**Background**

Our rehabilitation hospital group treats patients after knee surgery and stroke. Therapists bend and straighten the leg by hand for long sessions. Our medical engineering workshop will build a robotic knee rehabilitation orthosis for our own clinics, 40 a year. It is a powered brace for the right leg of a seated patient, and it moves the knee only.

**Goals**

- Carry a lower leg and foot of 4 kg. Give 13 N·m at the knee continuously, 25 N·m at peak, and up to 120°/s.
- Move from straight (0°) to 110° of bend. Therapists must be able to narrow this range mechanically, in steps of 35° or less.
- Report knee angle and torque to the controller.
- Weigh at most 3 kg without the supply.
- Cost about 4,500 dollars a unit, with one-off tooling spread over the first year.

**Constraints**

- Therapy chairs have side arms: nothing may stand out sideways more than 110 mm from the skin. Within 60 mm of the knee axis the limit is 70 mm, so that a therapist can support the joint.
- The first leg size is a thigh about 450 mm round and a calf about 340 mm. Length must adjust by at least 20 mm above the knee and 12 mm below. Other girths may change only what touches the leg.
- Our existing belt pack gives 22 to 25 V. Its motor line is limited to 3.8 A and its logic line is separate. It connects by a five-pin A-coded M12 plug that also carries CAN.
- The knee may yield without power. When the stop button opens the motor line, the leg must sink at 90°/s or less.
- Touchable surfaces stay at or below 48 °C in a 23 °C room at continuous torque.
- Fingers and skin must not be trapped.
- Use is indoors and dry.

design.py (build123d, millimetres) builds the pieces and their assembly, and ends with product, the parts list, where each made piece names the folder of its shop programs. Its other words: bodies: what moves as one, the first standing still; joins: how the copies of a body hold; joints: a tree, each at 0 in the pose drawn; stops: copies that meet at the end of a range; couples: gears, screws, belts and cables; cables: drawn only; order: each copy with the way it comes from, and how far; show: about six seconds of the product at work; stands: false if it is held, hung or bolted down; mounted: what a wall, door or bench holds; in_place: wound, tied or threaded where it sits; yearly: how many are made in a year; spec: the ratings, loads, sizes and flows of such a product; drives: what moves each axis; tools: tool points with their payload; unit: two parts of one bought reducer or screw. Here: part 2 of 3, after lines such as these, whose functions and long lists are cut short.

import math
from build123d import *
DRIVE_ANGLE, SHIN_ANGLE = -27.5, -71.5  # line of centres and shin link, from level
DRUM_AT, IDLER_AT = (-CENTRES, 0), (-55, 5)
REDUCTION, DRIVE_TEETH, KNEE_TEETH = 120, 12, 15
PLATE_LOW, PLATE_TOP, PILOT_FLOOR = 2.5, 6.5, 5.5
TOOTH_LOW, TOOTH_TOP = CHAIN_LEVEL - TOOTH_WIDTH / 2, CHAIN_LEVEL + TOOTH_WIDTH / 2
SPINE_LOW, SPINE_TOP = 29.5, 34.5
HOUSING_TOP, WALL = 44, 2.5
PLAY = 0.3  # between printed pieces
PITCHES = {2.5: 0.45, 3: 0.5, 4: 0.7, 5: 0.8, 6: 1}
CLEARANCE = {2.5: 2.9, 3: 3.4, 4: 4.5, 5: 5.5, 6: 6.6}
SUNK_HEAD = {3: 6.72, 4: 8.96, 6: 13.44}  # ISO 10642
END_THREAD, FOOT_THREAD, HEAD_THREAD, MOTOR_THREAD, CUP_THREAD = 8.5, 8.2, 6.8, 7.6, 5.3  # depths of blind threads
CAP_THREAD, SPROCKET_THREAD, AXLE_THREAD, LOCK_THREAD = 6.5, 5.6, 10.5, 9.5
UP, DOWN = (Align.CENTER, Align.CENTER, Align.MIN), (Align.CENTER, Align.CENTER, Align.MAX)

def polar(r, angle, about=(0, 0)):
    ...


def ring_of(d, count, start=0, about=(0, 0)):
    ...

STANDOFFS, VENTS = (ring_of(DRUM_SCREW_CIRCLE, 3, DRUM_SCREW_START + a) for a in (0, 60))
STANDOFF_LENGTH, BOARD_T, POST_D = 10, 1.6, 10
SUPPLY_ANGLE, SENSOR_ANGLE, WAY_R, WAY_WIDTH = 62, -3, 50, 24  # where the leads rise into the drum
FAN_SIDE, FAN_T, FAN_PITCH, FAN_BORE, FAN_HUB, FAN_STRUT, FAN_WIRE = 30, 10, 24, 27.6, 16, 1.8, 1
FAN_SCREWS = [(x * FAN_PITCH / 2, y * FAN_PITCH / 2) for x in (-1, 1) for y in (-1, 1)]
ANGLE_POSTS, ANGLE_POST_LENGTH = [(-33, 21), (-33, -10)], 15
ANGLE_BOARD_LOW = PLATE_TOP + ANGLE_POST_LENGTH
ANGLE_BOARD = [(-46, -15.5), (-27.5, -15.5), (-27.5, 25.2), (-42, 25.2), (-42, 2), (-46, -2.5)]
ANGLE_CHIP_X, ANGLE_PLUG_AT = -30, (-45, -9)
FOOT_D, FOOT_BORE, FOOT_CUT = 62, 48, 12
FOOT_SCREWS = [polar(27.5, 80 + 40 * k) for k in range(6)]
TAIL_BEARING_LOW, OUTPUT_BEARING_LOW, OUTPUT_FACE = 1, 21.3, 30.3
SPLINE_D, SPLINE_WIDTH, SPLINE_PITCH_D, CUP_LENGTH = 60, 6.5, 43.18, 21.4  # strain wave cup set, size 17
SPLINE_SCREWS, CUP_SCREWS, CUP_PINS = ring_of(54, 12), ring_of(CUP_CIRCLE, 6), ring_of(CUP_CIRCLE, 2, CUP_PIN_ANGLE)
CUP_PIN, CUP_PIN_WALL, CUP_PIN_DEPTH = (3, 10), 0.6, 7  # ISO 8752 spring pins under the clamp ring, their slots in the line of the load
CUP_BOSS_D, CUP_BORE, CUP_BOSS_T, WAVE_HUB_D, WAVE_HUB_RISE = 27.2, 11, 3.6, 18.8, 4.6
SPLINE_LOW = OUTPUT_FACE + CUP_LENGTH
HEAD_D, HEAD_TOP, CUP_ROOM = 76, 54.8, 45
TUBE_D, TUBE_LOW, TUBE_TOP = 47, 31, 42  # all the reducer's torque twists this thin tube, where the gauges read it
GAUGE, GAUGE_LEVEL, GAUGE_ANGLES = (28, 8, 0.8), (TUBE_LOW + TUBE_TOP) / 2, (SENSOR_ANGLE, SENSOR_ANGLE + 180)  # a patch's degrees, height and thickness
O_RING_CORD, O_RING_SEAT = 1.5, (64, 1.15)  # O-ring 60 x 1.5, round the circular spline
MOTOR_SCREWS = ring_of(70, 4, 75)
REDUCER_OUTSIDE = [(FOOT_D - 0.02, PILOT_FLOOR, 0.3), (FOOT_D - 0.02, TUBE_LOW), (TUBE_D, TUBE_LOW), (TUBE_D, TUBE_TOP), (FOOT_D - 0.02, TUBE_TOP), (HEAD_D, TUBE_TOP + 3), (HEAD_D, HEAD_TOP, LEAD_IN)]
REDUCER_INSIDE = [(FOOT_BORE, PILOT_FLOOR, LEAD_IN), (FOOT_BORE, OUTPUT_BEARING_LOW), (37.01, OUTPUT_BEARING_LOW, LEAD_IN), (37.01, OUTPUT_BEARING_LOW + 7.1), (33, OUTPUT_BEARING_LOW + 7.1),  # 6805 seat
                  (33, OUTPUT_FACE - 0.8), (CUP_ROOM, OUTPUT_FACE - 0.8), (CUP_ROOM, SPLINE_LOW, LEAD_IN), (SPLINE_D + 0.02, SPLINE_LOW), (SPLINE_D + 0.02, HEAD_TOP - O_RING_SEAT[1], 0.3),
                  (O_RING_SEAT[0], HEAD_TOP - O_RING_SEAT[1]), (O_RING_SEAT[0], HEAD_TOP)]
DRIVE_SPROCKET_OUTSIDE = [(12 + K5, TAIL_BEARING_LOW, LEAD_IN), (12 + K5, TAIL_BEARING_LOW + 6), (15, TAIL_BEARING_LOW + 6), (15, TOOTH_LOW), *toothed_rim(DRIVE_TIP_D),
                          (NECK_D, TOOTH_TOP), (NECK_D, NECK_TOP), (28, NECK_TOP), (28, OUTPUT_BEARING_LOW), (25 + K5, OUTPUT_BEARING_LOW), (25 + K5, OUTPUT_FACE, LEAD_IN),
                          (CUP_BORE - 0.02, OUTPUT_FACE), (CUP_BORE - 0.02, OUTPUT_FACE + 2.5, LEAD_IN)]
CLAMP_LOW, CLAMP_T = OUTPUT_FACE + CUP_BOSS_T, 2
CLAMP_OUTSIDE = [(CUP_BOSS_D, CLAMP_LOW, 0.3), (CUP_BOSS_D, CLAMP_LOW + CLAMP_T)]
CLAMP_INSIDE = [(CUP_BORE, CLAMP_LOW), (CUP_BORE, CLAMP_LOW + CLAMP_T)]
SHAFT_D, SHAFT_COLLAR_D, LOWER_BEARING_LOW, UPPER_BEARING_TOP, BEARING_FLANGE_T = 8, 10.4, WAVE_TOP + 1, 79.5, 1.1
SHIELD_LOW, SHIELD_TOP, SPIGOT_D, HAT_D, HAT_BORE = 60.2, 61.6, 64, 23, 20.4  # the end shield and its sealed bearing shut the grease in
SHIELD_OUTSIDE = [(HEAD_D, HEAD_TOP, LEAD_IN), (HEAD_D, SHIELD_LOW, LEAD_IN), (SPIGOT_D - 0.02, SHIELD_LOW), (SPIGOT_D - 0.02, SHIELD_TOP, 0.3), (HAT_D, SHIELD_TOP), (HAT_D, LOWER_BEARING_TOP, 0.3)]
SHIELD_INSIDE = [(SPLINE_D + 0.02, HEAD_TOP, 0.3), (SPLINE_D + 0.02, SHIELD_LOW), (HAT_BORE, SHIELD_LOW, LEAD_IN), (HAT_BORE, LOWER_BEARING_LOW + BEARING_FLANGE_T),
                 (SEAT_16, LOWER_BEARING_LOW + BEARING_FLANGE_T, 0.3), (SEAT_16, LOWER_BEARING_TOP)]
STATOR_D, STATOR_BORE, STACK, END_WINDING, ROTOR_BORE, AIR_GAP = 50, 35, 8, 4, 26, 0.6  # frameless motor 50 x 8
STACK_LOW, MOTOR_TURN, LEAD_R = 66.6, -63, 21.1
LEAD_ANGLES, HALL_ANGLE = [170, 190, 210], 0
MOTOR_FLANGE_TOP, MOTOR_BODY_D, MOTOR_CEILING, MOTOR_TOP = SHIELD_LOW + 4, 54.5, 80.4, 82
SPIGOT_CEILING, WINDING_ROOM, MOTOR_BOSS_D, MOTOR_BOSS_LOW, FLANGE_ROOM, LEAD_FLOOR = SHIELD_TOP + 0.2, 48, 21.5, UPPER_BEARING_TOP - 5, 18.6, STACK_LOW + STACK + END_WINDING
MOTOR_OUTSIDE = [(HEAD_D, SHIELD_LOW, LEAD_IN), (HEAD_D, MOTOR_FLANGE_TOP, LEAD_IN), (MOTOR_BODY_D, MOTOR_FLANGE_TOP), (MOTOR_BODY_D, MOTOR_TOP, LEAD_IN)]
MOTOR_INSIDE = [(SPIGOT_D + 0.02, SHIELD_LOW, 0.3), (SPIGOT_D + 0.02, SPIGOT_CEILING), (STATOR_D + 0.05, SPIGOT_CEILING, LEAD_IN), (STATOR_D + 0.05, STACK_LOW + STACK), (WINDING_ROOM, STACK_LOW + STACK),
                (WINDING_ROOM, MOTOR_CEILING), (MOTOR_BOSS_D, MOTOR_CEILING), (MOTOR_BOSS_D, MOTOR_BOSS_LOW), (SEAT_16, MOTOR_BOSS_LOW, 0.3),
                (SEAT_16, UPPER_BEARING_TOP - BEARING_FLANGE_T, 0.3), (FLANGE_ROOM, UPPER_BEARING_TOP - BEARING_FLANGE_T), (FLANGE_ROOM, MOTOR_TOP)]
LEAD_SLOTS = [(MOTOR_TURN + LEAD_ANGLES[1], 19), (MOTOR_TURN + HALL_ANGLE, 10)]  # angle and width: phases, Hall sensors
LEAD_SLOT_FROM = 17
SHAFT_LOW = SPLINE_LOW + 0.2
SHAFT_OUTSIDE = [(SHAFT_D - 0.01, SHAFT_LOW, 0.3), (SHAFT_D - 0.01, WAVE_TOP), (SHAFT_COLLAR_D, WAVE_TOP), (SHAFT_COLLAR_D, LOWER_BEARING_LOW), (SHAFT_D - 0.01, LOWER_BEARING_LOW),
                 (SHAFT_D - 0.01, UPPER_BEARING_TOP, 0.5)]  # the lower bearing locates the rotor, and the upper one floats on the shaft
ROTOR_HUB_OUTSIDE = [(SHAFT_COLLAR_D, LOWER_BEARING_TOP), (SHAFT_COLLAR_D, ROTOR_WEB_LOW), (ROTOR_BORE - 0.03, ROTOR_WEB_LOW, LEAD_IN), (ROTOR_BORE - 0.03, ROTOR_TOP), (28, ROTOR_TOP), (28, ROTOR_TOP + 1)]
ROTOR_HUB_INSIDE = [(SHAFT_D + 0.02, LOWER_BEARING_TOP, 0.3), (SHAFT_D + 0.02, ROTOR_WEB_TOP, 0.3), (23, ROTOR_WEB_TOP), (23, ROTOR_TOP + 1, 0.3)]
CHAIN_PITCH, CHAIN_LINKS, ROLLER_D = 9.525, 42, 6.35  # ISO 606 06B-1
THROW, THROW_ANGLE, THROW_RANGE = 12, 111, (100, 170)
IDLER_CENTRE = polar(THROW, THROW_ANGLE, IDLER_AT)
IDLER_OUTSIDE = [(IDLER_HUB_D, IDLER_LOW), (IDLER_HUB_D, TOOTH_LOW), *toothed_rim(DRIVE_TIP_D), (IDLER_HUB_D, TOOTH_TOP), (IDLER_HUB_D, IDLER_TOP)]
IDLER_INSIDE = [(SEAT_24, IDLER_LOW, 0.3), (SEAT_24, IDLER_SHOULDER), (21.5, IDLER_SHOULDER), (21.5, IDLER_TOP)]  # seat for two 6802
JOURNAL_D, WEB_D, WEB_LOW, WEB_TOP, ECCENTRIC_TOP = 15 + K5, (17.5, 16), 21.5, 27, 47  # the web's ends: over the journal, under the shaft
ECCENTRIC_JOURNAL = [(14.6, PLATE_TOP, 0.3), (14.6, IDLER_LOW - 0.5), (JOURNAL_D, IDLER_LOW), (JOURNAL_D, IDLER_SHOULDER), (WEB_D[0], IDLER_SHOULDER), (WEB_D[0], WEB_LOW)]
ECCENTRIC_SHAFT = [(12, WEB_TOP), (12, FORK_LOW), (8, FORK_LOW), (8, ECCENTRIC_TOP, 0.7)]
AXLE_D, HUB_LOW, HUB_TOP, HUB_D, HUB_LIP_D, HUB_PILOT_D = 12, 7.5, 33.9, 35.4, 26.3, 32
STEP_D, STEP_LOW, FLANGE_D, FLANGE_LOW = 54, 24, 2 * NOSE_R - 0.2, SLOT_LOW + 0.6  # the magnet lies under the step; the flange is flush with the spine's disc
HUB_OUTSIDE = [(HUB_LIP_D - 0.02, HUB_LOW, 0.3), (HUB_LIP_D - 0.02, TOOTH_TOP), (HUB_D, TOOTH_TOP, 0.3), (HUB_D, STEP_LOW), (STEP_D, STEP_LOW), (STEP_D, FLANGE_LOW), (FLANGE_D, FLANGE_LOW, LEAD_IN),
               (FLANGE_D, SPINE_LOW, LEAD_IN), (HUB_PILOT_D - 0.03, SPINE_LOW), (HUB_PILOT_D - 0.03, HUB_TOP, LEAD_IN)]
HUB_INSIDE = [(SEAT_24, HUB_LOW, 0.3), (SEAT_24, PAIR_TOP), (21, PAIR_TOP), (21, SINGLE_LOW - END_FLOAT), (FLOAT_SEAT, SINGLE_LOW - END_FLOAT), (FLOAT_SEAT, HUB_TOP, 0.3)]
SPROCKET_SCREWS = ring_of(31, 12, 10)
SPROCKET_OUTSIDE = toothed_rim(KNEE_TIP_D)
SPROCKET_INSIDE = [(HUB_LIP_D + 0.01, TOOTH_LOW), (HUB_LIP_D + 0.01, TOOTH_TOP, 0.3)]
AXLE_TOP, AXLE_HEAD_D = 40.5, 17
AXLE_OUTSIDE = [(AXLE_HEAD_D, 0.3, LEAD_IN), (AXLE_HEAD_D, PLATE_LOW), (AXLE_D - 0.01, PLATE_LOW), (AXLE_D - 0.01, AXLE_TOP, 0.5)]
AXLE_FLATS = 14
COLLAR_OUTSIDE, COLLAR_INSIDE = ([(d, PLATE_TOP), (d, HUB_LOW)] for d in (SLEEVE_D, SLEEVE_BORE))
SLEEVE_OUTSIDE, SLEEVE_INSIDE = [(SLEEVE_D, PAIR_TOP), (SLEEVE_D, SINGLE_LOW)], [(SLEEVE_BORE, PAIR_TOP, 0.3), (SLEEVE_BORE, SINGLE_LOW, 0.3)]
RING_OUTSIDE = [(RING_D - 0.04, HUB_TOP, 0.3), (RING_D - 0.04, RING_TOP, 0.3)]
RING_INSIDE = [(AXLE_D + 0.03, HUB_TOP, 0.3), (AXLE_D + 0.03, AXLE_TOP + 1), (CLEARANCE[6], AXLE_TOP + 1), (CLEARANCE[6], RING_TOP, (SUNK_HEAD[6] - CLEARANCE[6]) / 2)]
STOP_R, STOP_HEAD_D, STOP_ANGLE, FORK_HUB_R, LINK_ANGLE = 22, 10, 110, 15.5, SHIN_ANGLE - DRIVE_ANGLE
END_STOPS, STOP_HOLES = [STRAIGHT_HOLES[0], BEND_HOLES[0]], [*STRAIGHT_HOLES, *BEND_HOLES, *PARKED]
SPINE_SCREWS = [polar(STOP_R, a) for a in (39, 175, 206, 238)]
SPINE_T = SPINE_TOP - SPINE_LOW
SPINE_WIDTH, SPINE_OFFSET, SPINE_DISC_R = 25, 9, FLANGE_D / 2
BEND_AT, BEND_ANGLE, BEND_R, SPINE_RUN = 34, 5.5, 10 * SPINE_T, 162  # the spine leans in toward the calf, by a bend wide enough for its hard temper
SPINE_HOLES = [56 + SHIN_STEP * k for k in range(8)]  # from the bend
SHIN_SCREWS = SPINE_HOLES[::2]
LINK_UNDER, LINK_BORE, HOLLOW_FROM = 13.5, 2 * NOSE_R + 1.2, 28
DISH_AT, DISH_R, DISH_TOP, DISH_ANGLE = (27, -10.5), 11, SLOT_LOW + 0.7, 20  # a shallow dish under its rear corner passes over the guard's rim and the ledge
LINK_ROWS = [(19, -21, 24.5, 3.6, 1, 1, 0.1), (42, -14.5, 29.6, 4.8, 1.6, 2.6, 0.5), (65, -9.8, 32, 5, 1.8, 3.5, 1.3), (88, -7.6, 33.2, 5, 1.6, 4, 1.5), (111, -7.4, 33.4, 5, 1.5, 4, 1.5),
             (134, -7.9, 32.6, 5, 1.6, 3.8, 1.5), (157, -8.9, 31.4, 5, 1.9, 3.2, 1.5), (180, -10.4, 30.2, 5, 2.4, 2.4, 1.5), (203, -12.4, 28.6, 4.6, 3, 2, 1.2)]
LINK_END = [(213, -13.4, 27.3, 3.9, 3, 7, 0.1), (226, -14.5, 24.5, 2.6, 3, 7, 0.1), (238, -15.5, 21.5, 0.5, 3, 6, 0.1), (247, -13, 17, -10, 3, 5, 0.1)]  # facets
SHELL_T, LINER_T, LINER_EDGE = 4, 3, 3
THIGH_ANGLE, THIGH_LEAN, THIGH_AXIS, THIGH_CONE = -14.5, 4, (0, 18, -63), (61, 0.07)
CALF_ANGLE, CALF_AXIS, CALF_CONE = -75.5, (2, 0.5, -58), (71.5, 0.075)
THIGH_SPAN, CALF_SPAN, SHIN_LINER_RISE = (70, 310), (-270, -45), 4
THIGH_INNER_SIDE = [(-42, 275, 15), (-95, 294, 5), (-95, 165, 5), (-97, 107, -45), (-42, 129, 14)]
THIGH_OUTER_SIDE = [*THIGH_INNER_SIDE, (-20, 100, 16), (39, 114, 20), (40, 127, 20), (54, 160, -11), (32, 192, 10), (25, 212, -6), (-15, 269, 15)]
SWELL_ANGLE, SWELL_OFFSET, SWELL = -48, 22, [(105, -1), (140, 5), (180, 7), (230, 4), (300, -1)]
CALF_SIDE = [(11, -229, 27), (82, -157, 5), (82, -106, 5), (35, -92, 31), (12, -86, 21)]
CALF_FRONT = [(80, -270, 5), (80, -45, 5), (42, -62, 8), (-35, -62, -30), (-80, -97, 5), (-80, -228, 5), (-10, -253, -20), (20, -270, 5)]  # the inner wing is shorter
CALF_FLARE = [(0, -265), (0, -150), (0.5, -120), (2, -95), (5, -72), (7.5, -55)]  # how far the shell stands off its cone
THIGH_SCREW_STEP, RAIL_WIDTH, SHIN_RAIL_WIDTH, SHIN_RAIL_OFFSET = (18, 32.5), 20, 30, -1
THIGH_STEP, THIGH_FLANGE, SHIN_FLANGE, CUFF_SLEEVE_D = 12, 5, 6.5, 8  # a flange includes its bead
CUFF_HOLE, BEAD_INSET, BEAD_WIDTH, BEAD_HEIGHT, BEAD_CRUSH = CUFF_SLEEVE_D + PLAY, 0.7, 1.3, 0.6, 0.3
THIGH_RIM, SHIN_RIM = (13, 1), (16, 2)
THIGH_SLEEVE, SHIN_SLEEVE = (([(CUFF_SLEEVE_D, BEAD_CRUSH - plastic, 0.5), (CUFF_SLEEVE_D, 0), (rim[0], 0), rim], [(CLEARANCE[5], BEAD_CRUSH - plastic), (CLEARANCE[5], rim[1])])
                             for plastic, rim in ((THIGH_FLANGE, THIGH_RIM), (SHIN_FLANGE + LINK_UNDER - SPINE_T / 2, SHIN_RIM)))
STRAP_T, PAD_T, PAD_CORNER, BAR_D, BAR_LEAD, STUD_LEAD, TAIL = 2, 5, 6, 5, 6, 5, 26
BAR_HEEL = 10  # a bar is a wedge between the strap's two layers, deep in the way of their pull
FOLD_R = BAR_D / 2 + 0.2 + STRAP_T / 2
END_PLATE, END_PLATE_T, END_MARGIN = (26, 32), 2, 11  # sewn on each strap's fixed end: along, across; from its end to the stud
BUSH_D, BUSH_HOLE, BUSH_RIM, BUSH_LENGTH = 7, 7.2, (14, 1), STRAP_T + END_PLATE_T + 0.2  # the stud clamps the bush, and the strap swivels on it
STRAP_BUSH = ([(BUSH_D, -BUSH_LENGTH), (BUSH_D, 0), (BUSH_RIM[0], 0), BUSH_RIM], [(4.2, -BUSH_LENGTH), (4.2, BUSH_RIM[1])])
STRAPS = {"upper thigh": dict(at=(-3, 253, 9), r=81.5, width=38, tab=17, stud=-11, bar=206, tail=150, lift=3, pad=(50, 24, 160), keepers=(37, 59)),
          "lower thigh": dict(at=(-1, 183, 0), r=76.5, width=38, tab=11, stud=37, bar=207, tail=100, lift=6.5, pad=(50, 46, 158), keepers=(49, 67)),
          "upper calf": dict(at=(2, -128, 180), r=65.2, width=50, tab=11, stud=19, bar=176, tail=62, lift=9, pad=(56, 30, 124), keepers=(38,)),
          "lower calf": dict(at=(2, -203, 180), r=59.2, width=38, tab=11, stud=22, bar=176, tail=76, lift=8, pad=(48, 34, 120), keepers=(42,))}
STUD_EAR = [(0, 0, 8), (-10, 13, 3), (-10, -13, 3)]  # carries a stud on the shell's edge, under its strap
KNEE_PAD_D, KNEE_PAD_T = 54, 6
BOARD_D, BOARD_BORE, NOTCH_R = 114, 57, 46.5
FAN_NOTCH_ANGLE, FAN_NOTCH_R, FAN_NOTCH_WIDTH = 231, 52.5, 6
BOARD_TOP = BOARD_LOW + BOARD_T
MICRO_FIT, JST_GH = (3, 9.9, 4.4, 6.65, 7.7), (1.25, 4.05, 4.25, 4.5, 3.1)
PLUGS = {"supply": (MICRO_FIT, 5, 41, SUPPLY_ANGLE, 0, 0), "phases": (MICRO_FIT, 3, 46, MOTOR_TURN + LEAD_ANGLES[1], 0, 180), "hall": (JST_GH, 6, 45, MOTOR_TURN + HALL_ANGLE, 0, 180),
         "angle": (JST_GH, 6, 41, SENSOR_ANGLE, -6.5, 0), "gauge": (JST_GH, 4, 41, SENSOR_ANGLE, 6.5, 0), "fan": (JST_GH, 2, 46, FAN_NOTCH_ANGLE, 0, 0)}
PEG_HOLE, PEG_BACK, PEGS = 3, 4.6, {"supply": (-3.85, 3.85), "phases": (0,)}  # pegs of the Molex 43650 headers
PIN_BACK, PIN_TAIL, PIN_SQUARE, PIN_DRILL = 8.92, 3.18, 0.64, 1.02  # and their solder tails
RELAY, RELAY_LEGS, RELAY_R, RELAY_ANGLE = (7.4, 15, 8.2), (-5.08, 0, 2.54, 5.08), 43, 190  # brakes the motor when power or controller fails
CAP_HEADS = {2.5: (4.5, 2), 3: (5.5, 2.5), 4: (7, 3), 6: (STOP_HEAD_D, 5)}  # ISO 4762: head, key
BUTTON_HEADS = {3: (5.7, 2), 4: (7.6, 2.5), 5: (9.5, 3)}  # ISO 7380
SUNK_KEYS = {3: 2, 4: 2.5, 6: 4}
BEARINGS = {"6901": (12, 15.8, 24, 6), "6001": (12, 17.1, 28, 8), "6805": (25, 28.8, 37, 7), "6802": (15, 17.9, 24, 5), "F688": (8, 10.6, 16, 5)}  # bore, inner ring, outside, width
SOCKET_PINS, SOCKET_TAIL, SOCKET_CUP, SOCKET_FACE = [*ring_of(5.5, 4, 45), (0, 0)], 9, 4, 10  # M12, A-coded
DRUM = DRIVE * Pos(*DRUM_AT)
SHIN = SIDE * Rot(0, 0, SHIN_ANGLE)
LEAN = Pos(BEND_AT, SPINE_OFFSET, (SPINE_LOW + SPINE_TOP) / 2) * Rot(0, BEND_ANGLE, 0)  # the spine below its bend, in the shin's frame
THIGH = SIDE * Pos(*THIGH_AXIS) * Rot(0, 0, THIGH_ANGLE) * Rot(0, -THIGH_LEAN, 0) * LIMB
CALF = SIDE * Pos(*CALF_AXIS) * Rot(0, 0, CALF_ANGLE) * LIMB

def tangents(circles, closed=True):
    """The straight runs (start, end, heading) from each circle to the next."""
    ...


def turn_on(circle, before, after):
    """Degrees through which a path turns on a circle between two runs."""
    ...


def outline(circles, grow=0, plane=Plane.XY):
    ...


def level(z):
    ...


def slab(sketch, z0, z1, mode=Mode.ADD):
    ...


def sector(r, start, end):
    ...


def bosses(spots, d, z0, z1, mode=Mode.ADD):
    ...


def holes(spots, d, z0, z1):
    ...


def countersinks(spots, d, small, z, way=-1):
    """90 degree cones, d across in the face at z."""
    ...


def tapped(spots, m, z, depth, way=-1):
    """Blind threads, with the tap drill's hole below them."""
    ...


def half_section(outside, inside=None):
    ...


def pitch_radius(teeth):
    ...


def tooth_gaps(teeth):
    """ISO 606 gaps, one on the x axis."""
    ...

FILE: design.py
# ================================================================ reducer and motor
def make_reducer_housing():
    with BuildPart() as housing:
        revolve(half_section(REDUCER_OUTSIDE, REDUCER_INSIDE), Axis.Z)
        with BuildSketch(level(PILOT_FLOOR)):  # the foot is open toward the knee, for the chain
            Rectangle(FOOT_D, FOOT_BORE, align=(Align.MIN, Align.CENTER))
            with Locations((FOOT_CUT, 0)):
                Rectangle(FOOT_D, FOOT_D, align=(Align.MIN, Align.CENTER))
        extrude(amount=OUTPUT_BEARING_LOW - PILOT_FLOOR, mode=Mode.SUBTRACT)
        tapped(FOOT_SCREWS, 4, PILOT_FLOOR, FOOT_THREAD, 1)
        tapped(SPLINE_SCREWS, 3, SPLINE_LOW, HEAD_THREAD)
        tapped(MOTOR_SCREWS, 3, HEAD_TOP, MOTOR_THREAD)
    return housing.part


def make_drive_sprocket():
    with BuildPart() as sprocket:
        revolve(half_section(DRIVE_SPROCKET_OUTSIDE), Axis.Z)
        slab(tooth_gaps(DRIVE_TEETH), TOOTH_LOW, TOOTH_TOP, Mode.SUBTRACT)
        tapped(CUP_SCREWS, 3, OUTPUT_FACE, CUP_THREAD)
        holes(CUP_PINS, CUP_PIN[0], OUTPUT_FACE - CUP_PIN_DEPTH, OUTPUT_FACE)
    return sprocket.part


def make_flexspline_clamp_ring():
    with BuildPart() as ring:
        revolve(half_section(CLAMP_OUTSIDE, CLAMP_INSIDE), Axis.Z)
        holes(CUP_SCREWS, CLEARANCE[3], CLAMP_LOW, CLAMP_LOW + CLAMP_T)
    return ring.part


def make_end_shield():
    with BuildPart() as shield:
        revolve(half_section(SHIELD_OUTSIDE, SHIELD_INSIDE), Axis.Z)
        holes(MOTOR_SCREWS, CLEARANCE[3], HEAD_TOP, SHIELD_LOW)
    return shield.part


def lead_slots():
    with BuildSketch() as slots:
        for angle, width in LEAD_SLOTS:
            with Locations(Rot(0, 0, angle) * Pos(LEAD_SLOT_FROM + 10, 0)):
                RectangleRounded(20, width, 3.5)
    return slots.sketch


def make_motor_housing():
    with BuildPart() as housing:
        revolve(half_section(MOTOR_OUTSIDE, MOTOR_INSIDE), Axis.Z)
        holes(MOTOR_SCREWS, CLEARANCE[3], SHIELD_LOW, MOTOR_FLANGE_TOP)
        slab(lead_slots(), LEAD_FLOOR, MOTOR_TOP, Mode.SUBTRACT)
    return housing.part


def make_rotor_shaft():
    with BuildPart() as shaft:
        revolve(half_section(SHAFT_OUTSIDE), Axis.Z)
        tapped([(0, 0)], 4, SHAFT_LOW, END_THREAD, 1)
    return shaft.part


def make_rotor_hub():
    with BuildPart() as hub:
        revolve(half_section(ROTOR_HUB_OUTSIDE, ROTOR_HUB_INSIDE), Axis.Z)
    return hub.part


# ================================================================ idler and knee
def make_idler_sprocket():
    with BuildPart() as sprocket:
        revolve(half_section(IDLER_OUTSIDE, IDLER_INSIDE), Axis.Z)
        slab(tooth_gaps(DRIVE_TEETH), TOOTH_LOW, TOOTH_TOP, Mode.SUBTRACT)
    return sprocket.part


def web_plan():
    return outline([(-THROW, 0, WEB_D[0] / 2), (0, 0, WEB_D[1] / 2)])


def make_idler_eccentric():
    """A crank. Its journal is pushed along the plate's slot by the lock screw, which then clamps it; a nut clamps its shaft in the fork."""
    with BuildPart() as eccentric:
        revolve(half_section(ECCENTRIC_JOURNAL).moved(Pos(-THROW, 0)), Axis((-THROW, 0, 0), (0, 0, 1)))
        slab(web_plan(), WEB_LOW, WEB_TOP)
        revolve(half_section(ECCENTRIC_SHAFT), Axis.Z)
        tapped([(-THROW, 0)], 5, PLATE_TOP, LOCK_THREAD, 1)
        tapped([(0, 0)], 4, ECCENTRIC_TOP, CAP_THREAD)
    return eccentric.part


def make_knee_sprocket():
    with BuildPart() as sprocket:
        revolve(half_section(SPROCKET_OUTSIDE, SPROCKET_INSIDE), Axis.Z)
        slab(tooth_gaps(KNEE_TEETH), TOOTH_LOW, TOOTH_TOP, Mode.SUBTRACT)
        holes(SPROCKET_SCREWS, CLEARANCE[2.5], TOOTH_LOW, TOOTH_TOP)
    return sprocket.part


def make_knee_hub():
    with BuildPart() as hub:
        revolve(half_section(HUB_OUTSIDE, HUB_INSIDE), Axis.Z)
        tapped(SPROCKET_SCREWS, 2.5, TOOTH_TOP, SPROCKET_THREAD, 1)
        holes(SPINE_SCREWS, 4, STEP_LOW, SPINE_LOW)
        holes(STOP_HOLES, CLEARANCE[6], STEP_LOW, SPINE_LOW)  # room for the stop screws' tips
    return hub.part


def make_knee_axle():
    with BuildPart() as axle:
        revolve(half_section(AXLE_OUTSIDE), Axis.Z)
        with Locations(*[(0, side * (AXLE_FLATS / 2 + 2), 0) for side in (-1, 1)]):  # spanner flats
            Box(AXLE_HEAD_D, 4, PLATE_LOW, align=UP, mode=Mode.SUBTRACT)
        tapped([(0, 0)], 6, AXLE_TOP, AXLE_THREAD)
    return axle.part


def make_axle_collar():
    with BuildPart() as collar:
        revolve(half_section(COLLAR_OUTSIDE, COLLAR_INSIDE), Axis.Z)
    return collar.part


def make_bearing_sleeve():
    with BuildPart() as sleeve:
        revolve(half_section(SLEEVE_OUTSIDE, SLEEVE_INSIDE), Axis.Z)
    return sleeve.part


def make_pivot_ring():
    with BuildPart() as ring:
        revolve(half_section(RING_OUTSIDE, RING_INSIDE), Axis.Z)
    return ring.part


# ================================================================ shin
def spine_plan(end):
    """The spine seen flat, cut off at x = end."""
    with BuildSketch() as plan:
        Circle(SPINE_DISC_R)
        with Locations((0, SPINE_OFFSET)):
            Rectangle(end, SPINE_WIDTH, align=(Align.MIN, Align.CENTER))
        fillet(plan.vertices().filter_by(lambda v: 10 < v.X < end - 1 and abs(math.hypot(v.X, v.Y) - SPINE_DISC_R) < 0.01 and abs(v.Y) > 1), 6)
        fillet(plan.vertices().group_by(Axis.X)[-1], 6)
    return plan.sketch


def make_shin_spine():
    middle = (SPINE_LOW + SPINE_TOP) / 2
    with BuildSketch(Plane.XZ) as edge:
        with BuildLine():
            FilletPolyline((-2 * SPINE_DISC_R, middle), (BEND_AT, middle), polar(SPINE_RUN, -BEND_ANGLE, (BEND_AT, middle)), radius=BEND_R + SPINE_T / 2)
        trace(line_width=SPINE_T)
    with BuildPart() as spine:
        slab(spine_plan(BEND_AT + SPINE_RUN + 20), 0, SPINE_TOP + 1)
        extrude(edge.sketch, 50, both=True, mode=Mode.INTERSECT)
        with BuildSketch(Plane(LEAN)):  # rounded end
            with Locations((SPINE_RUN, 0)):
                Rectangle(20, 2 * SPINE_WIDTH)
                RectangleRounded(SPINE_WIDTH, SPINE_WIDTH, 6, align=(Align.MAX, Align.CENTER), mode=Mode.SUBTRACT)
        extrude(amount=SPINE_T, both=True, mode=Mode.SUBTRACT)
        holes([(0, 0)], HUB_PILOT_D, SPINE_LOW, SPINE_TOP)
        holes(SPINE_SCREWS, CLEARANCE[4], SPINE_LOW, SPINE_TOP)
        countersinks(SPINE_SCREWS, SUNK_HEAD[4], CLEARANCE[4], SPINE_TOP)
        holes(STOP_HOLES, 6, SPINE_LOW, SPINE_TOP)
        countersinks(STOP_HOLES, CLEARANCE[6], 6, SPINE_TOP)
        with Locations(*[LEAN * Pos(x, 0) for x in SPINE_HOLES]):
            Cylinder(5 / 2, SPINE_T + 1, mode=Mode.SUBTRACT)
    return spine.part


def link_section(x, rear, front, high, rear_bevel, front_bevel, rib):
    middle = (SPINE_LOW + SPINE_TOP) / 2 - (x - BEND_AT) * math.tan(math.radians(BEND_ANGLE))
    low, top = middle - LINK_UNDER / math.cos(math.radians(BEND_ANGLE)), middle + high
    knee = low + 0.3 * (top - low)
    crest = front - front_bevel
    with BuildSketch(Plane.YZ.offset(x)) as section:
        Polygon((rear + 0.8, low), (front - 0.8, low), (front, low + 0.2 * (knee - low)), (front, knee), (crest, top + rib - 0.8), (crest - 0.9, top + rib), (crest - 2.5, top + rib), (crest - 5.5, top),
                (rear + rear_bevel + 1, top), (rear + rear_bevel, top - 0.9), (rear, knee), (rear, low + 0.2 * (knee - low)), align=None)
    return section.sketch


def make_shin_link():
    with BuildPart() as link:
        loft([link_section(*row) for row in LINK_ROWS])
        loft([link_section(*row) for row in (LINK_ROWS[-1], *LINK_END)], ruled=True)
        holes([(0, 0)], LINK_BORE, 0, HOUSING_TOP)  # its end runs round the hub's flange and the spine's disc
        with Locations((*DISH_AT, DISH_TOP)):
            Cone(DISH_R + LINK_UNDER / math.tan(math.radians(DISH_ANGLE)), DISH_R, LINK_UNDER, align=DOWN, mode=Mode.SUBTRACT)
        with BuildSketch(Plane(LEAN).offset(WALL - LINK_UNDER)):  # hollow under the spine
            with Locations((HOLLOW_FROM, 0.5)):
                RectangleRounded(SPINE_RUN + 12 - HOLLOW_FROM, SPINE_WIDTH + 2, 5, align=(Align.MIN, Align.CENTER))
            with Locations(((SPINE_HOLES[0] + SPINE_HOLES[-1]) / 2, 0)):  # a rib carries the sleeves
                SlotCenterToCenter(SPINE_HOLES[-1] - SPINE_HOLES[0], CUFF_HOLE + 2 * WALL, mode=Mode.SUBTRACT)
        extrude(amount=LINK_UNDER - WALL - SPINE_T / 2, mode=Mode.SUBTRACT)
        with BuildSketch(Plane(LEAN).offset(-SPINE_T / 2)):  # tunnel for the spine
            half = SPINE_WIDTH / 2 + PLAY
            Polygon((-BEND_AT, -half - 9), (-8, -half - 9), (3, -half), (SPINE_RUN + 1, -half), (SPINE_RUN + 1, half), (-12, half), (-BEND_AT + 14, half + 2.5), (-BEND_AT, half + 2.5), align=None)
        extrude(amount=SPINE_T + PLAY, mode=Mode.SUBTRACT)
        with BuildSketch(level(SPINE_LOW - PLAY)):  # its mouth, over the level part of the spine
            Polygon((0, -12.8), (26, -12.8), (BEND_AT + 3, SPINE_OFFSET - half), (BEND_AT + 3, SPINE_OFFSET + half), (22, SPINE_OFFSET + half), (14, 24.3), (0, 24.3), align=None)
        extrude(amount=SPINE_T, mode=Mode.SUBTRACT)
        with Locations(*[LEAN * Pos(x, 0, -LINK_UNDER - 1) for x in SPINE_HOLES]):
            Cylinder(CUFF_HOLE / 2, LINK_UNDER, align=UP, mode=Mode.SUBTRACT)
            Cylinder(CLEARANCE[5] / 2, LINK_UNDER + SPINE_T / 2 + 2, align=UP, mode=Mode.SUBTRACT)  # room over each screw's tip
    return link.part


# ================================================================ cuffs, liners and straps
def cone_radius(cone, z):
    return cone[0] + cone[1] * z


def cone_body(cone, span, less=0):
    with BuildPart() as body:
        with Locations((0, 0, span[0])):
            Cone(cone_radius(cone, span[0]) - less, cone_radius(cone, span[1]) - less, span[1] - span[0], align=UP, rotation=(0, 0, 250 if cone is CALF_CONE else 130))
    return body.part


def thigh_trim(grow=0):
    """All that the thigh cuff's edge encloses."""
    with BuildPart() as trim:
        extrude(outline(THIGH_INNER_SIDE, grow, Plane.YZ), 100, dir=(-1, 0, 0))
        extrude(outline(THIGH_OUTER_SIDE, grow, Plane.YZ), 100, dir=(1, 0, 0))
    return trim.part


def calf_trim(grow=0, rise=0):
    """All that the shin cuff's edge encloses; rise lifts its upper edge."""
    side, front = ([(a, z + rise * (z > -120), r) for a, z, r in circles] for circles in (CALF_SIDE, CALF_FRONT))
    with BuildPart() as trim:
        extrude(outline(side, grow, Plane.YZ), 100, both=True)
        extrude(outline(front, grow, Plane.XZ), 100, both=True, mode=Mode.INTERSECT)
    return trim.part


def strap_frame(name):
    front, along, tilt = STRAPS[name]["at"]
    return Pos(0, front, along) * Rot(tilt, 0, 0)


def on_strap(name, angle, r, ahead=0):
    """A place on a strap: z outward, x the way that the strap runs, y across it."""
    return Rot(0, 0, angle) * Location(Plane(origin=(r, ahead, 0), x_dir=(0, 1, 0), z_dir=(1, 0, 0)))


def stud_seat(name):
    return on_strap(name, STRAPS[name]["stud"], STRAPS[name]["r"], -STUD_LEAD)


def bar_place(name):
    return on_strap(name, STRAPS[name]["bar"], STRAPS[name]["r"] + STRAP_T / 2 + FOLD_R + STRAPS[name]["lift"], BAR_LEAD)


def tail_place(name):
    """The outer face of the strap's tail, at its middle."""
    return on_strap(name, STRAPS[name]["tail"], STRAPS[name]["r"] + 2 * STRAP_T, -TAIL / 2)


def strap_path(name):
    """The strap's middle line: from its stud round the leg, round the bar, and back on itself, where hook and loop hold it."""
    s = STRAPS[name]
    r = s["r"] + STRAP_T / 2
    start, bar, end = on_strap(name, s["stud"], r, -STUD_LEAD - s["tab"]).position, bar_place(name).position, on_strap(name, s["tail"], r + STRAP_T + 0.1, -TAIL).position
    return [(start.X, start.Y, 0), (0, 0, r), (bar.X, bar.Y, -FOLD_R), (0, 0, -r - STRAP_T - 0.1), (end.X, end.Y, 0)]

def strap_fittings(name):
    """On the cuff: a seat for the strap's stud, and the bar that it folds round."""
    s = STRAPS[name]
    reach = s["width"] / 2 + 2
    seat = Plane(strap_frame(name) * stud_seat(name))
    with Locations(seat.location):
        Cylinder(7, 9, align=DOWN)
    extrude(outline(STUD_EAR, plane=seat.offset(-1)), 10, dir=-seat.z_dir)
    going, coming = (run[2] for run in tangents(strap_path(name), False)[1:3])
    heel = polar(BAR_HEEL, 180 + s["bar"] + 90 - going - ((coming - going) % 360 - 180) / 2)
    across = Plane(strap_frame(name) * bar_place(name) * Rot(90, 0, 0))
    with BuildPart() as bridge:
        extrude(outline([(0, 0, BAR_D / 2), (*heel, 0.9)], plane=across), reach + 1, both=True)
        for z in (-reach - 3.5, reach):
            extrude(outline([(0, 0, 3.7), (*heel, 2), (0, -14 - s["lift"], 8)], plane=across.offset(z)), 3.5, dir=across.z_dir)
    add(bridge.part)


def stud_holes(names):
    with Locations(*[strap_frame(name) * stud_seat(name) for name in names]):
        Cylinder(5 / 2, 20, mode=Mode.SUBTRACT)


def cuff_holes(face, spots, flange, rim, steps=(0,)):
    """At each place a recess for the sleeve's rim and the screw's head, and in it a hole with its bead at each step; face is the seat, with z toward the frame."""
    floor, wide, every = face.offset(BEAD_HEIGHT - flange), rim[0] + 2 * PLAY, [(x + step, y) for x, y in spots for step in steps]
    with BuildSketch(floor) as recesses:
        with Locations(*spots):
            if len(steps) > 1:
                SlotCenterToCenter(steps[-1] - steps[0], wide)
            else:
                Circle(wide / 2)
    extrude(recesses.sketch, -30, mode=Mode.SUBTRACT)
    with BuildSketch(floor) as beads:
        with Locations(*every):
            Circle(rim[0] / 2 - BEAD_INSET)
            Circle(rim[0] / 2 - BEAD_INSET - BEAD_WIDTH, mode=Mode.SUBTRACT)
    extrude(beads.sketch, -BEAD_HEIGHT)
    with BuildSketch(face.offset(1)) as bores:
        with Locations(*every):
            Circle(CUFF_HOLE / 2)
    extrude(bores.sketch, -2 * flange, mode=Mode.SUBTRACT)


def make_thigh_cuff():
    seat = Plane(THIGH.inverse() * DRUM * Rot(0, 0, THIGH_ANGLE - DRIVE_ANGLE))
    along, across = THIGH_SCREW_STEP
    with BuildPart() as cuff:
        for z, off in SWELL:
            with BuildSketch(level(z).rotated((0, 0, SWELL_ANGLE + 180))):
                with Locations((-SWELL_OFFSET, 0)):
                    Circle(cone_radius(THIGH_CONE, z) + off - SWELL_OFFSET)
        loft()
        add(cone_body(THIGH_CONE, THIGH_SPAN))
        add(thigh_trim(), mode=Mode.INTERSECT)
        with BuildSketch(seat):  # two rails carry the frame
            with Locations((0, across), (0, -across)):
                SlotCenterToCenter(2 * (along + THIGH_STEP), RAIL_WIDTH)
        extrude(amount=-32)
        for name in ("upper thigh", "lower thigh"):
            strap_fittings(name)
        add(cone_body(THIGH_CONE, (THIGH_SPAN[0] - 5, THIGH_SPAN[1] + 5), SHELL_T), mode=Mode.SUBTRACT)
        stud_holes(("upper thigh", "lower thigh"))
        cuff_holes(seat, [(a, b) for a in (along, -along) for b in (across, -across)], THIGH_FLANGE, THIGH_RIM, (-THIGH_STEP, 0, THIGH_STEP))
        with BuildSketch(Plane.YZ.offset(60)):  # spare slot for the strap
            with Locations((4, 238)):
                SlotOverall(30, 3, rotation=100)
        extrude(amount=30, mode=Mode.SUBTRACT)
    return cuff.part


def make_shin_cuff():
    seat = Plane(CALF.inverse() * SHIN * LEAN).offset(-LINK_UNDER)
    with BuildPart() as cuff:
        with BuildSketch(Plane.XZ.rotated((0, 0, 250))):
            with BuildLine():
                skin = Spline(*[(cone_radius(CALF_CONE, z) + off, z) for off, z in CALF_FLARE])
                Polyline(skin @ 1, (0, CALF_FLARE[-1][1]), (0, CALF_FLARE[0][1]), skin @ 0)
            make_face()
        revolve(axis=Axis.Z)
        add(calf_trim(), mode=Mode.INTERSECT)
        with BuildSketch(seat):  # a solid rail carries the link
            with Locations(((SHIN_SCREWS[0] + SHIN_SCREWS[-1]) / 2, SHIN_RAIL_OFFSET)):
                RectangleRounded(SHIN_SCREWS[-1] - SHIN_SCREWS[0] + SHIN_RAIL_WIDTH, SHIN_RAIL_WIDTH, 10)
        extrude(amount=-20)
        for name in ("upper calf", "lower calf"):
            strap_fittings(name)
        add(cone_body(CALF_CONE, CALF_SPAN, SHELL_T), mode=Mode.SUBTRACT)
        stud_holes(("upper calf", "lower calf"))
        cuff_holes(seat, [(x, 0) for x in SHIN_SCREWS], SHIN_FLANGE, SHIN_RIM)
        with Locations(*[seat.location * Pos(x, 0, -CALF_CONE[0]) for x in SHIN_SCREWS[1:]]):  # a straight driver reaches the screws through the inner wing
            Cylinder(7 / 2, CALF_CONE[0], align=DOWN, mode=Mode.SUBTRACT)
    return cuff.part


def make_thigh_cuff_sleeve():
    with BuildPart() as sleeve:
        revolve(half_section(*THIGH_SLEEVE), Axis.Z)
    return sleeve.part


def make_shin_cuff_sleeve():
    with BuildPart() as sleeve:
        revolve(half_section(*SHIN_SLEEVE), Axis.Z)
    return sleeve.part


def liner_face(cone, span, trim):
    """Where a liner lies on its cuff; it stands out all round as a soft edge."""
    with BuildPart() as room:
        add(cone_body(cone, span, SHELL_T))
        add(trim, mode=Mode.INTERSECT)
    return room.faces().filter_by(GeomType.CONE).sort_by(SortBy.AREA)[-1]


def make_thigh_liner():
    with BuildPart() as liner:
        thicken(liner_face(THIGH_CONE, THIGH_SPAN, thigh_trim(LINER_EDGE)), -LINER_T)
    return liner.part


def make_shin_liner():
    with BuildPart() as liner:
        thicken(liner_face(CALF_CONE, CALF_SPAN, calf_trim(LINER_EDGE, SHIN_LINER_RISE)), -LINER_T)
    return liner.part


def make_knee_pad():
    with BuildPart() as pad:
        bosses([(0, 0)], KNEE_PAD_D, 0, KNEE_PAD_T)
    return pad.part


def band(circles, thick):
    """The edge of a strip of even thickness along an open path."""
    runs = tangents(circles, False)
    with BuildSketch() as strip:
        with BuildLine():
            ends = []
            for side in (thick / 2, -thick / 2):
                shifted = [(polar(side, h - 90, a), polar(side, h - 90, b), h) for a, b, h in runs]
                for k, run in enumerate(shifted):
                    Line(*run[:2])
                    if k:
                        x, y, r = circles[k]
                        before = shifted[k - 1]
                        ThreePointArc(before[1], polar(r + side, before[2] - 90 + turn_on(circles[k], before, run) / 2, (x, y)), run[0])
                ends.append((shifted[0][0], shifted[-1][1]))
            for a, b in zip(*ends):
                Line(a, b)
        make_face()
    return strip.sketch


def strap(name):
    s = STRAPS[name]
    with BuildPart() as webbing:
        extrude(band(strap_path(name), STRAP_T), s["width"] / 2, both=True)
        tab = Plane(stud_seat(name))
        fillet(webbing.edges().filter_by(lambda e: abs(e.length - STRAP_T) < 1e-3 and abs(tab.to_local_coords(e.center()).X + s["tab"]) < 1e-3), s["tab"])
        with Locations(stud_seat(name)):
            Cylinder(BUSH_HOLE / 2, 3 * STRAP_T, mode=Mode.SUBTRACT)
    return webbing.part


def make_strap_end_plate():
    with BuildPart() as plate:
        with BuildSketch() as plan:
            with Locations((-END_MARGIN, 0)):
                Rectangle(*END_PLATE, align=(Align.MIN, Align.CENTER))
            fillet(plan.vertices().group_by(Axis.X)[0], END_MARGIN + 2)
            fillet(plan.vertices().group_by(Axis.X)[-1], 3)
            Circle(BUSH_HOLE / 2, mode=Mode.SUBTRACT)
        extrude(amount=END_PLATE_T)
    return plate.part


def make_strap_bush():
    with BuildPart() as bush:
        revolve(half_section(*STRAP_BUSH), Axis.Z)
    return bush.part


def strap_pad(name):
    r, (width, start, end) = STRAPS[name]["r"] - PAD_T / 2, STRAPS[name]["pad"]
    with BuildPart() as pad:
        with BuildSketch(Plane.XZ.rotated((0, 0, start))):
            with Locations((r, 0)):
                Rectangle(PAD_T, width)
        revolve(axis=Axis.Z, revolution_arc=end - start)
        fillet(pad.edges().filter_by(GeomType.LINE).filter_by(lambda e: abs(e.length - PAD_T) < 1e-3), PAD_CORNER)
    return pad.part


def make_upper_thigh_strap():
    return strap("upper thigh")


def make_lower_thigh_strap():
    return strap("lower thigh")


def make_upper_calf_strap():
    return strap("upper calf")


def make_lower_calf_strap():
    return strap("lower calf")


def make_upper_thigh_pad():
    return strap_pad("upper thigh")


def make_lower_thigh_pad():
    return strap_pad("lower thigh")


def make_upper_calf_pad():
    return strap_pad("upper calf")


def make_lower_calf_pad():
    return strap_pad("lower calf")


# ================================================================ boards
def solder_tails(ways):
    return [(-PIN_BACK, MICRO_FIT[0] * (k - (ways - 1) / 2)) for k in range(ways)]


def make_driver_board():
    with BuildPart() as board:
        with BuildSketch() as plan:
            Circle(BOARD_D / 2)
            Circle(BOARD_BORE / 2, mode=Mode.SUBTRACT)
            with Locations(*[Rot(0, 0, a) * Pos(NOTCH_R, 0) for a in (SUPPLY_ANGLE, SENSOR_ANGLE)]):
                RectangleRounded(20, WAY_WIDTH, 2, align=(Align.MIN, Align.CENTER), mode=Mode.SUBTRACT)
            with Locations(Rot(0, 0, FAN_NOTCH_ANGLE) * Pos(FAN_NOTCH_R, 0)):
                RectangleRounded(20, FAN_NOTCH_WIDTH, 2, align=(Align.MIN, Align.CENTER), mode=Mode.SUBTRACT)
            with Locations(*STANDOFFS):
                Circle(4.3 / 2, mode=Mode.SUBTRACT)
            with Locations(*[tuple((plug_place(name) * Pos(-PEG_BACK, y)).position)[:2] for name, pegs in PEGS.items() for y in pegs]):
                Circle(PEG_HOLE / 2, mode=Mode.SUBTRACT)
            with Locations(*[tuple((plug_place(name) * Pos(*spot)).position)[:2] for name in PEGS for spot in solder_tails(PLUGS[name][1])]):
                Circle(PIN_DRILL / 2, mode=Mode.SUBTRACT)
        extrude(amount=BOARD_T)
    return board.part


def make_angle_board():
    with BuildPart() as board:
        with BuildSketch() as plan:
            Polygon(*ANGLE_BOARD, align=None)
            fillet(plan.vertices(), 1.5)
            with Locations(*ANGLE_POSTS):
                Circle(3.2 / 2, mode=Mode.SUBTRACT)
        extrude(amount=BOARD_T)
    return board.part


def plug_place(name):
    """The middle of a header's mouth on the driver board's upper face; x leads out of the mouth."""
    r, angle, offset, facing = PLUGS[name][2:]
    return Rot(0, 0, angle) * Pos(r, offset, BOARD_TOP) * Rot(0, 0, facing)


ANGLE_PLUG = Pos(*ANGLE_PLUG_AT, ANGLE_BOARD_LOW + BOARD_T) * Rot(0, 0, 180)


# ================================================================ bought parts
def key_socket(across, top, depth):
    with BuildSketch(level(top)) as hexagon:
        RegularPolygon(across / 2, 6, major_radius=False)
    extrude(hexagon.sketch, -depth, mode=Mode.SUBTRACT)


def make_cap_screw(m, length):
    head, key = CAP_HEADS[m]
    with BuildPart() as screw:
        revolve(half_section([(m, -length, 0.12 * m), (m, 0), (head, 0), (head, m, 0.1 * m)]), Axis.Z)
        key_socket(key, m, 0.55 * m)
    return screw.part


def make_button_screw(m, length):
    head, key = BUTTON_HEADS[m]
    high, rim = 0.55 * m, 0.08 * m
    with BuildPart() as screw:
        with BuildSketch(Plane.XZ):
            with BuildLine():
                Polyline((0.65 * key, high), (0, high), (0, -length), (0.38 * m, -length), (m / 2, 0.12 * m - length), (m / 2, 0), (head / 2, 0), (head / 2, rim))
                RadiusArc((head / 2, rim), (0.65 * key, high), -0.6 * head)
            make_face()
        revolve(axis=Axis.Z)
        key_socket(key, high, 0.33 * m)
    return screw.part


def make_countersunk_screw(m, length):
    with BuildPart() as screw:
        revolve(half_section([(m, -length, 0.1 * m), (m, (m - SUNK_HEAD[m]) / 2), (SUNK_HEAD[m], 0)]), Axis.Z)
        key_socket(SUNK_KEYS[m], 0, 0.44 * m)
    return screw.part


def make_set_screw():  # ISO 4026 M3x5
    with BuildPart() as screw:
        revolve(half_section([(3, -5, 0.36), (3, 0)]), Axis.Z)
        key_socket(1.5, 0, 2)
    return screw.part


def make_nut(m, across, high):
    with BuildPart() as nut:
        with BuildSketch():
            RegularPolygon(across / 2, 6, major_radius=False)
            Circle(m / 2, mode=Mode.SUBTRACT)
        extrude(amount=high)
        revolve(half_section([(across, 0), (1.2 * across, 0.25 * high), (1.2 * across, 0.75 * high), (across, high)]), Axis.Z, mode=Mode.INTERSECT)
    return nut.part


def make_ring(bore, outside, high, low=0):
    with BuildPart() as ring:
        bosses([(0, 0)], outside, low, low + high)
        holes([(0, 0)], bore, low, low + high)
    return ring.part


def make_spring_pin():
    d, length = CUP_PIN
    with BuildPart() as pin:
        Cylinder(d / 2, length, align=DOWN)
        chamfer(pin.edges().filter_by(GeomType.CIRCLE), CUP_PIN_WALL, CUP_PIN_WALL / 2)
        holes([(0, 0)], d - 2 * CUP_PIN_WALL, -length, 0)
        Box(0.12 * d, d, length, align=(Align.CENTER, Align.MAX, Align.MAX), mode=Mode.SUBTRACT)
    return pin.part


def make_o_ring():
    with BuildPart() as ring:
        Torus((SPLINE_D + O_RING_CORD) / 2, O_RING_CORD / 2)
    return ring.part


def make_insert(m, length):
    return make_ring(m, m + 1, length, -length)


def make_standoff(m, across, length, stud):
    with BuildPart() as standoff:
        with BuildSketch():
            RegularPolygon(across / 2, 6, major_radius=False, rotation=30)
        extrude(amount=length)
        holes([(0, 0)], m, length - stud, length)
        neck = 1.5 * PITCHES[m]
        revolve(half_section([(m, -stud, 0.4), (m, -neck), (m - 1.3 * PITCHES[m], -neck), (m - 1.3 * PITCHES[m], 0)]), Axis.Z)
    return standoff.part


def make_inner_ring(size):
    bore, land, _, width = BEARINGS[size]
    return make_ring(bore, land, width)


def make_outer_ring(size):
    """The outer ring, the balls and both seals are drawn as one"""
    _, land, d, width = BEARINGS[size]
    foot = [(d + 2, 0), (d + 2, BEARING_FLANGE_T), (d, BEARING_FLANGE_T)] if size.startswith("F") else [(d, 0, 0.3)]
    with BuildPart() as ring:
        revolve(half_section([*foot, (d, width, 0.3)], [(land + 0.4, 0), (land + 0.4, width)]), Axis.Z)
    return ring.part


def make_circular_spline():  # its fine teeth are drawn smooth
    with BuildPart() as ring:
        revolve(half_section([(SPLINE_D, 0, 0.6), (SPLINE_D, SPLINE_WIDTH, 0.6)], [(SPLINE_PITCH_D + 0.1, 0), (SPLINE_PITCH_D + 0.1, SPLINE_WIDTH)]), Axis.Z)
        holes(SPLINE_SCREWS, 3.5, 0, SPLINE_WIDTH)
    return ring.part


def make_flexspline():  # the wave generator bends it oval, into mesh at two places; drawn round and smooth
    d, low = SPLINE_PITCH_D - 0.3, -CUP_LENGTH
    with BuildPart() as cup:
        revolve(half_section([(CUP_BOSS_D, low), (CUP_BOSS_D, low + 0.3), (d - 0.5, low + 0.3, 1.8), (d - 0.5, -0.5), (d, 0), (d, SPLINE_WIDTH)],
                             [(CUP_BORE, low), (CUP_BORE, low + CUP_BOSS_T), (CUP_BOSS_D, low + CUP_BOSS_T), (CUP_BOSS_D, low + 0.8), (d - 1.55, low + 0.8, 1.5), (d - 1.55, SPLINE_WIDTH)]), Axis.Z)
        holes(CUP_SCREWS, 3.5, low, 0)
        holes(CUP_PINS, CUP_PIN[0], low, 0)
    return cup.part


SET_SCREWS = [Pos(0, 0, SPLINE_WIDTH + WAVE_HUB_RISE / 2) * Rot(0, 0, a) * Rot(0, 90, 0) for a in (0, -90)]


def make_wave_generator():
    top, track, ball = SPLINE_WIDTH + WAVE_HUB_RISE, 35.4, 3
    with BuildPart() as plug:
        revolve(half_section([(41, 0), (41, SPLINE_WIDTH - 0.3), (track + 2.4, SPLINE_WIDTH - 0.3), (track + 2.4, SPLINE_WIDTH / 2), (track - 2.4, SPLINE_WIDTH / 2),
                              (track - 2.4, SPLINE_WIDTH - 0.3), (WAVE_HUB_D, SPLINE_WIDTH - 0.3), (WAVE_HUB_D, top)], [(SHAFT_D, 0), (SHAFT_D, top)]), Axis.Z)
        with Locations(*[(x, y, SPLINE_WIDTH / 2) for x, y in ring_of(track, 23)]):
            Sphere(ball / 2)
        with Locations(*SET_SCREWS):
            Cylinder(3 / 2, WAVE_HUB_D, align=UP, mode=Mode.SUBTRACT)
    return plug.part


def make_stator_stack():
    with BuildPart() as stack:
        add(make_ring(STATOR_BORE, STATOR_D, STACK))
        with PolarLocations(STATOR_BORE / 2, 18):  # slot mouths
            Box(2.4, 1.2, STACK, align=UP, mode=Mode.SUBTRACT)
    return stack.part


def make_stator_windings():
    inner, outer = STATOR_BORE + 2.6, STATOR_D - 3.2
    with BuildPart() as windings:
        for foot, crown in ((0, -END_WINDING), (STACK, STACK + END_WINDING)):
            revolve(half_section([(outer, foot), (outer, crown, 1.2)], [(inner, foot), (inner, crown, 1.2)]), Axis.Z)
            with Locations((0, 0, crown)):
                with PolarLocations(LEAD_R, 18):  # between the coils
                    Box(7, 0.8, 1.5 * END_WINDING, mode=Mode.SUBTRACT)
    return windings.part


def make_motor_rotor():
    outer = STATOR_BORE - 2 * AIR_GAP
    with BuildPart() as rotor:
        add(make_ring(ROTOR_BORE, outer, STACK + 4, -2))
        with PolarLocations(outer / 2, 20):  # between the magnets
            Box(4.3, 0.5, 4 * STACK, mode=Mode.SUBTRACT)
    return rotor.part


def make_motor_leads():
    """The Hall sensors on their board, and the ends of the three phases."""
    top = STACK + END_WINDING
    with BuildPart() as leads:
        slab(sector(LEAD_R + 2, HALL_ANGLE - 90, HALL_ANGLE + 90), top, top + 1.2)
        holes([(0, 0)], STATOR_BORE + 0.8, top, top + 1.2)
        with Locations((0, 0, STACK + 0.2)):
            with PolarLocations(STATOR_BORE / 2 + 0.65, 3, HALL_ANGLE - 12, 36):
                Box(1, 2.8, END_WINDING + 0.6, align=UP)
        with Locations((LEAD_R, 0, top)):
            Box(1.2, 6.8, 2.5, align=UP)
        bosses([polar(LEAD_R, a) for a in LEAD_ANGLES], 1.4, top, top + 2.5)
    return leads.part


def chain_layout():
    """The chain's pins, anticlockwise from the drive sprocket along the lower run, and the angle of a gap of each sprocket."""
    wheels = [(*DRUM_AT, pitch_radius(DRIVE_TEETH)), (0, 0, pitch_radius(KNEE_TEETH)), (*IDLER_CENTRE, -pitch_radius(DRIVE_TEETH))]
    runs = tangents(wheels)
    step = [2 * math.degrees(math.asin(CHAIN_PITCH / 2 / r)) for *_, r in wheels]
    wraps = [turn_on(wheels[k], runs[k - 1], runs[k]) / step[k] for k in range(3)]
    spans = [math.dist(a, b) / CHAIN_PITCH for a, b, _ in runs]
    spans[1] += CHAIN_LINKS - sum(wraps) - sum(spans)  # the little that the idler leaves slack
    first = ((LINK_ANGLE - (runs[0][2] - 90)) / step[1] + spans[0] + wraps[0]) % 1
    pins, gaps = [], {}
    for n in range(CHAIN_LINKS):
        s = first + n
        for k in range(3):
            if 0 <= s < wraps[k]:
                gaps[k] = runs[k - 1][2] - 90 + s * step[k]
                pins.append(polar(wheels[k][2], gaps[k], wheels[k]))
            elif 0 <= s - wraps[k] < spans[k]:
                pins.append(tuple(a + (b - a) * (s - wraps[k]) / spans[k] for a, b in zip(*runs[k][:2])))
            s -= wraps[k] + spans[k]
    return pins, gaps


def make_roller_chain():  # ISO 606 06B-1
    between, over_inner, over_outer, pin_d, pin_length, plate_high = 5.72, 8.53, 10.73, 3.28, 13.5, 8.26
    pins = chain_layout()[0]
    links = [Pos((a[0] + b[0]) / 2, (a[1] + b[1]) / 2) * Rot(0, 0, math.degrees(math.atan2(b[1] - a[1], b[0] - a[0]))) for a, b in zip(pins, pins[1:] + pins[:1])]
    with BuildPart() as chain:
        bosses(pins, pin_d, -pin_length / 2, pin_length / 2)
        bosses(pins, ROLLER_D, -between / 2, between / 2)
        for places, inside, outside in ((links[::2], between, over_inner), (links[1::2], over_inner + 0.1, over_outer)):
            with BuildSketch(mode=Mode.PRIVATE) as plates:
                with Locations(*places):
                    SlotCenterToCenter(CHAIN_PITCH, plate_high)
            slab(plates.sketch, inside / 2, outside / 2)
            slab(plates.sketch, -outside / 2, -inside / 2)
    return chain.part


def make_socket_shell():
    with BuildPart() as shell:
        revolve(half_section([(16, -SOCKET_TAIL), (16, -3), (20, -3), (20, 0), (16, 0), (16, SOCKET_FACE, 0.4)], [(12, -SOCKET_TAIL), (12, SOCKET_FACE)]), Axis.Z)
    return shell.part


def make_socket_insert():
    with BuildPart() as insert:
        revolve(half_section([(11.94, -SOCKET_TAIL), (11.94, 1), (8.4, 1), (8.4, SOCKET_FACE - 0.5)]), Axis.Z)
        with Locations((0, 4.2, 1)):  # keyway
            Box(0.9, 0.7, SOCKET_FACE, align=UP, mode=Mode.SUBTRACT)
        holes(SOCKET_PINS, 1.46, -SOCKET_TAIL, SOCKET_FACE)
    return insert.part


def make_socket_contacts():
    with BuildPart() as contacts:
        bosses(SOCKET_PINS, 1.4, -SOCKET_TAIL - SOCKET_CUP, SOCKET_FACE - 0.8)
        holes(SOCKET_PINS, 1.04, 0, SOCKET_FACE)
    return contacts.part


def make_socket_nut():
    with BuildPart() as nut:
        with BuildSketch(level(2)):
            RegularPolygon(19 / 2, 6, major_radius=False)
            Circle(16.08 / 2, mode=Mode.SUBTRACT)
        extrude(amount=3)
    return nut.part


def make_header(series, ways):
    pitch, deep, high, ends, _ = series
    wide = pitch * (ways - 1) + ends
    with BuildPart() as header:
        Box(deep, wide, high, align=(Align.MAX, Align.CENTER, Align.MIN))
        with Locations((0, 0, 0.5)):
            Box(0.65 * deep, wide - 2.2, high - 1, align=(Align.MAX, Align.CENTER, Align.MIN), mode=Mode.SUBTRACT)
        with Locations((0, wide / 2 - 1.1, 0.5)):  # key
            Box(0.65 * deep, 0.8, 0.8, align=(Align.MAX, Align.MAX, Align.MIN))
        if series is MICRO_FIT:
            with Locations(*solder_tails(ways)):
                Box(PIN_SQUARE, PIN_SQUARE, PIN_TAIL, align=DOWN)
    return header.part


def make_plug(series, ways):
    pitch, deep, high, ends, proud = series
    wide = pitch * (ways - 1) + ends
    with BuildPart() as plug:
        with Locations((-0.65 * deep, 0, 0.53)):
            Box(0.65 * deep + proud, wide - 2.26, high - 1.06, align=(Align.MIN, Align.CENTER, Align.MIN))
        with Locations((0, wide / 2 - 1.1, 0.5)):  # keyway
            Box(0.65 * deep, 0.85, 0.85, align=(Align.MAX, Align.MAX, Align.MIN), mode=Mode.SUBTRACT)
        with Locations((proud, 0, high - 0.53)):  # latch
            Box(1, 3, 1.4, align=(Align.MAX, Align.CENTER, Align.MIN))
        with Locations((proud, 0, high + 0.1)):
            Box(proud + 0.4 * deep, 3, 0.77, align=(Align.MAX, Align.CENTER, Align.MIN))
    return plug.part


def make_brake_relay():
    wide, long, high = RELAY
    with BuildPart() as relay:
        Box(wide, long, high, align=UP)
        chamfer(relay.edges().group_by(Axis.Z)[-1], 0.4)
        with Locations(*[(0, y, 0) for y in RELAY_LEGS]):  # soldered flat on the board
            Box(wide + 2, 0.5, 0.3, align=UP)
    return relay.part


def make_fan_frame():
    with BuildPart() as frame:
        with BuildSketch():
            RectangleRounded(FAN_SIDE, FAN_SIDE, 2.5)
            Circle(FAN_BORE / 2, mode=Mode.SUBTRACT)
            with Locations(*FAN_SCREWS):
                Circle(3.2 / 2, mode=Mode.SUBTRACT)
        extrude(amount=FAN_T)
        bosses([(0, 0)], FAN_HUB, 0, FAN_STRUT)
        with PolarLocations(0, 3, -90):
            Box(FAN_BORE / 2 + 0.5, 2 * FAN_WIRE + 1.4, FAN_STRUT, align=(Align.MIN, Align.CENTER, Align.MIN))
    return frame.part


def make_fan_rotor():  # its blades are drawn flat
    low, high = FAN_STRUT + 0.4, FAN_T - 0.5
    with BuildPart() as rotor:
        with Locations(*[Rot(0, 0, 360 * k / 7) * Pos(FAN_HUB / 2 - 2, 0, (low + high) / 2) * Rot(45, 0, 0) for k in range(7)]):
            Box(FAN_HUB / 2, high - low + 1, 0.7, align=(Align.MIN, Align.CENTER, Align.CENTER))
        bosses([(0, 0)], FAN_BORE - 1, low, high, Mode.INTERSECT)
        bosses([(0, 0)], FAN_HUB, low, high)
    return rotor.part


def make_strain_bridge():  # grids, solder tabs and coat are drawn as one patch
    with BuildPart() as gauges:
        with BuildSketch(Plane.XZ.rotated((0, 0, -GAUGE[0] / 2))):
            with Locations((TUBE_D / 2, 0)):
                Rectangle(GAUGE[2], GAUGE[1], align=(Align.MIN, Align.CENTER))
        revolve(axis=Axis.Z, revolution_arc=GAUGE[0])
    return gauges.part


def make_hook_tab():
    """The grip on a strap's tail."""
    with BuildPart() as tab:
        with BuildSketch():
            RectangleRounded(TAIL, 34, 7)
        extrude(amount=3)
        fillet(tab.edges().group_by(Axis.Z)[-1], 1.5)
    return tab.part
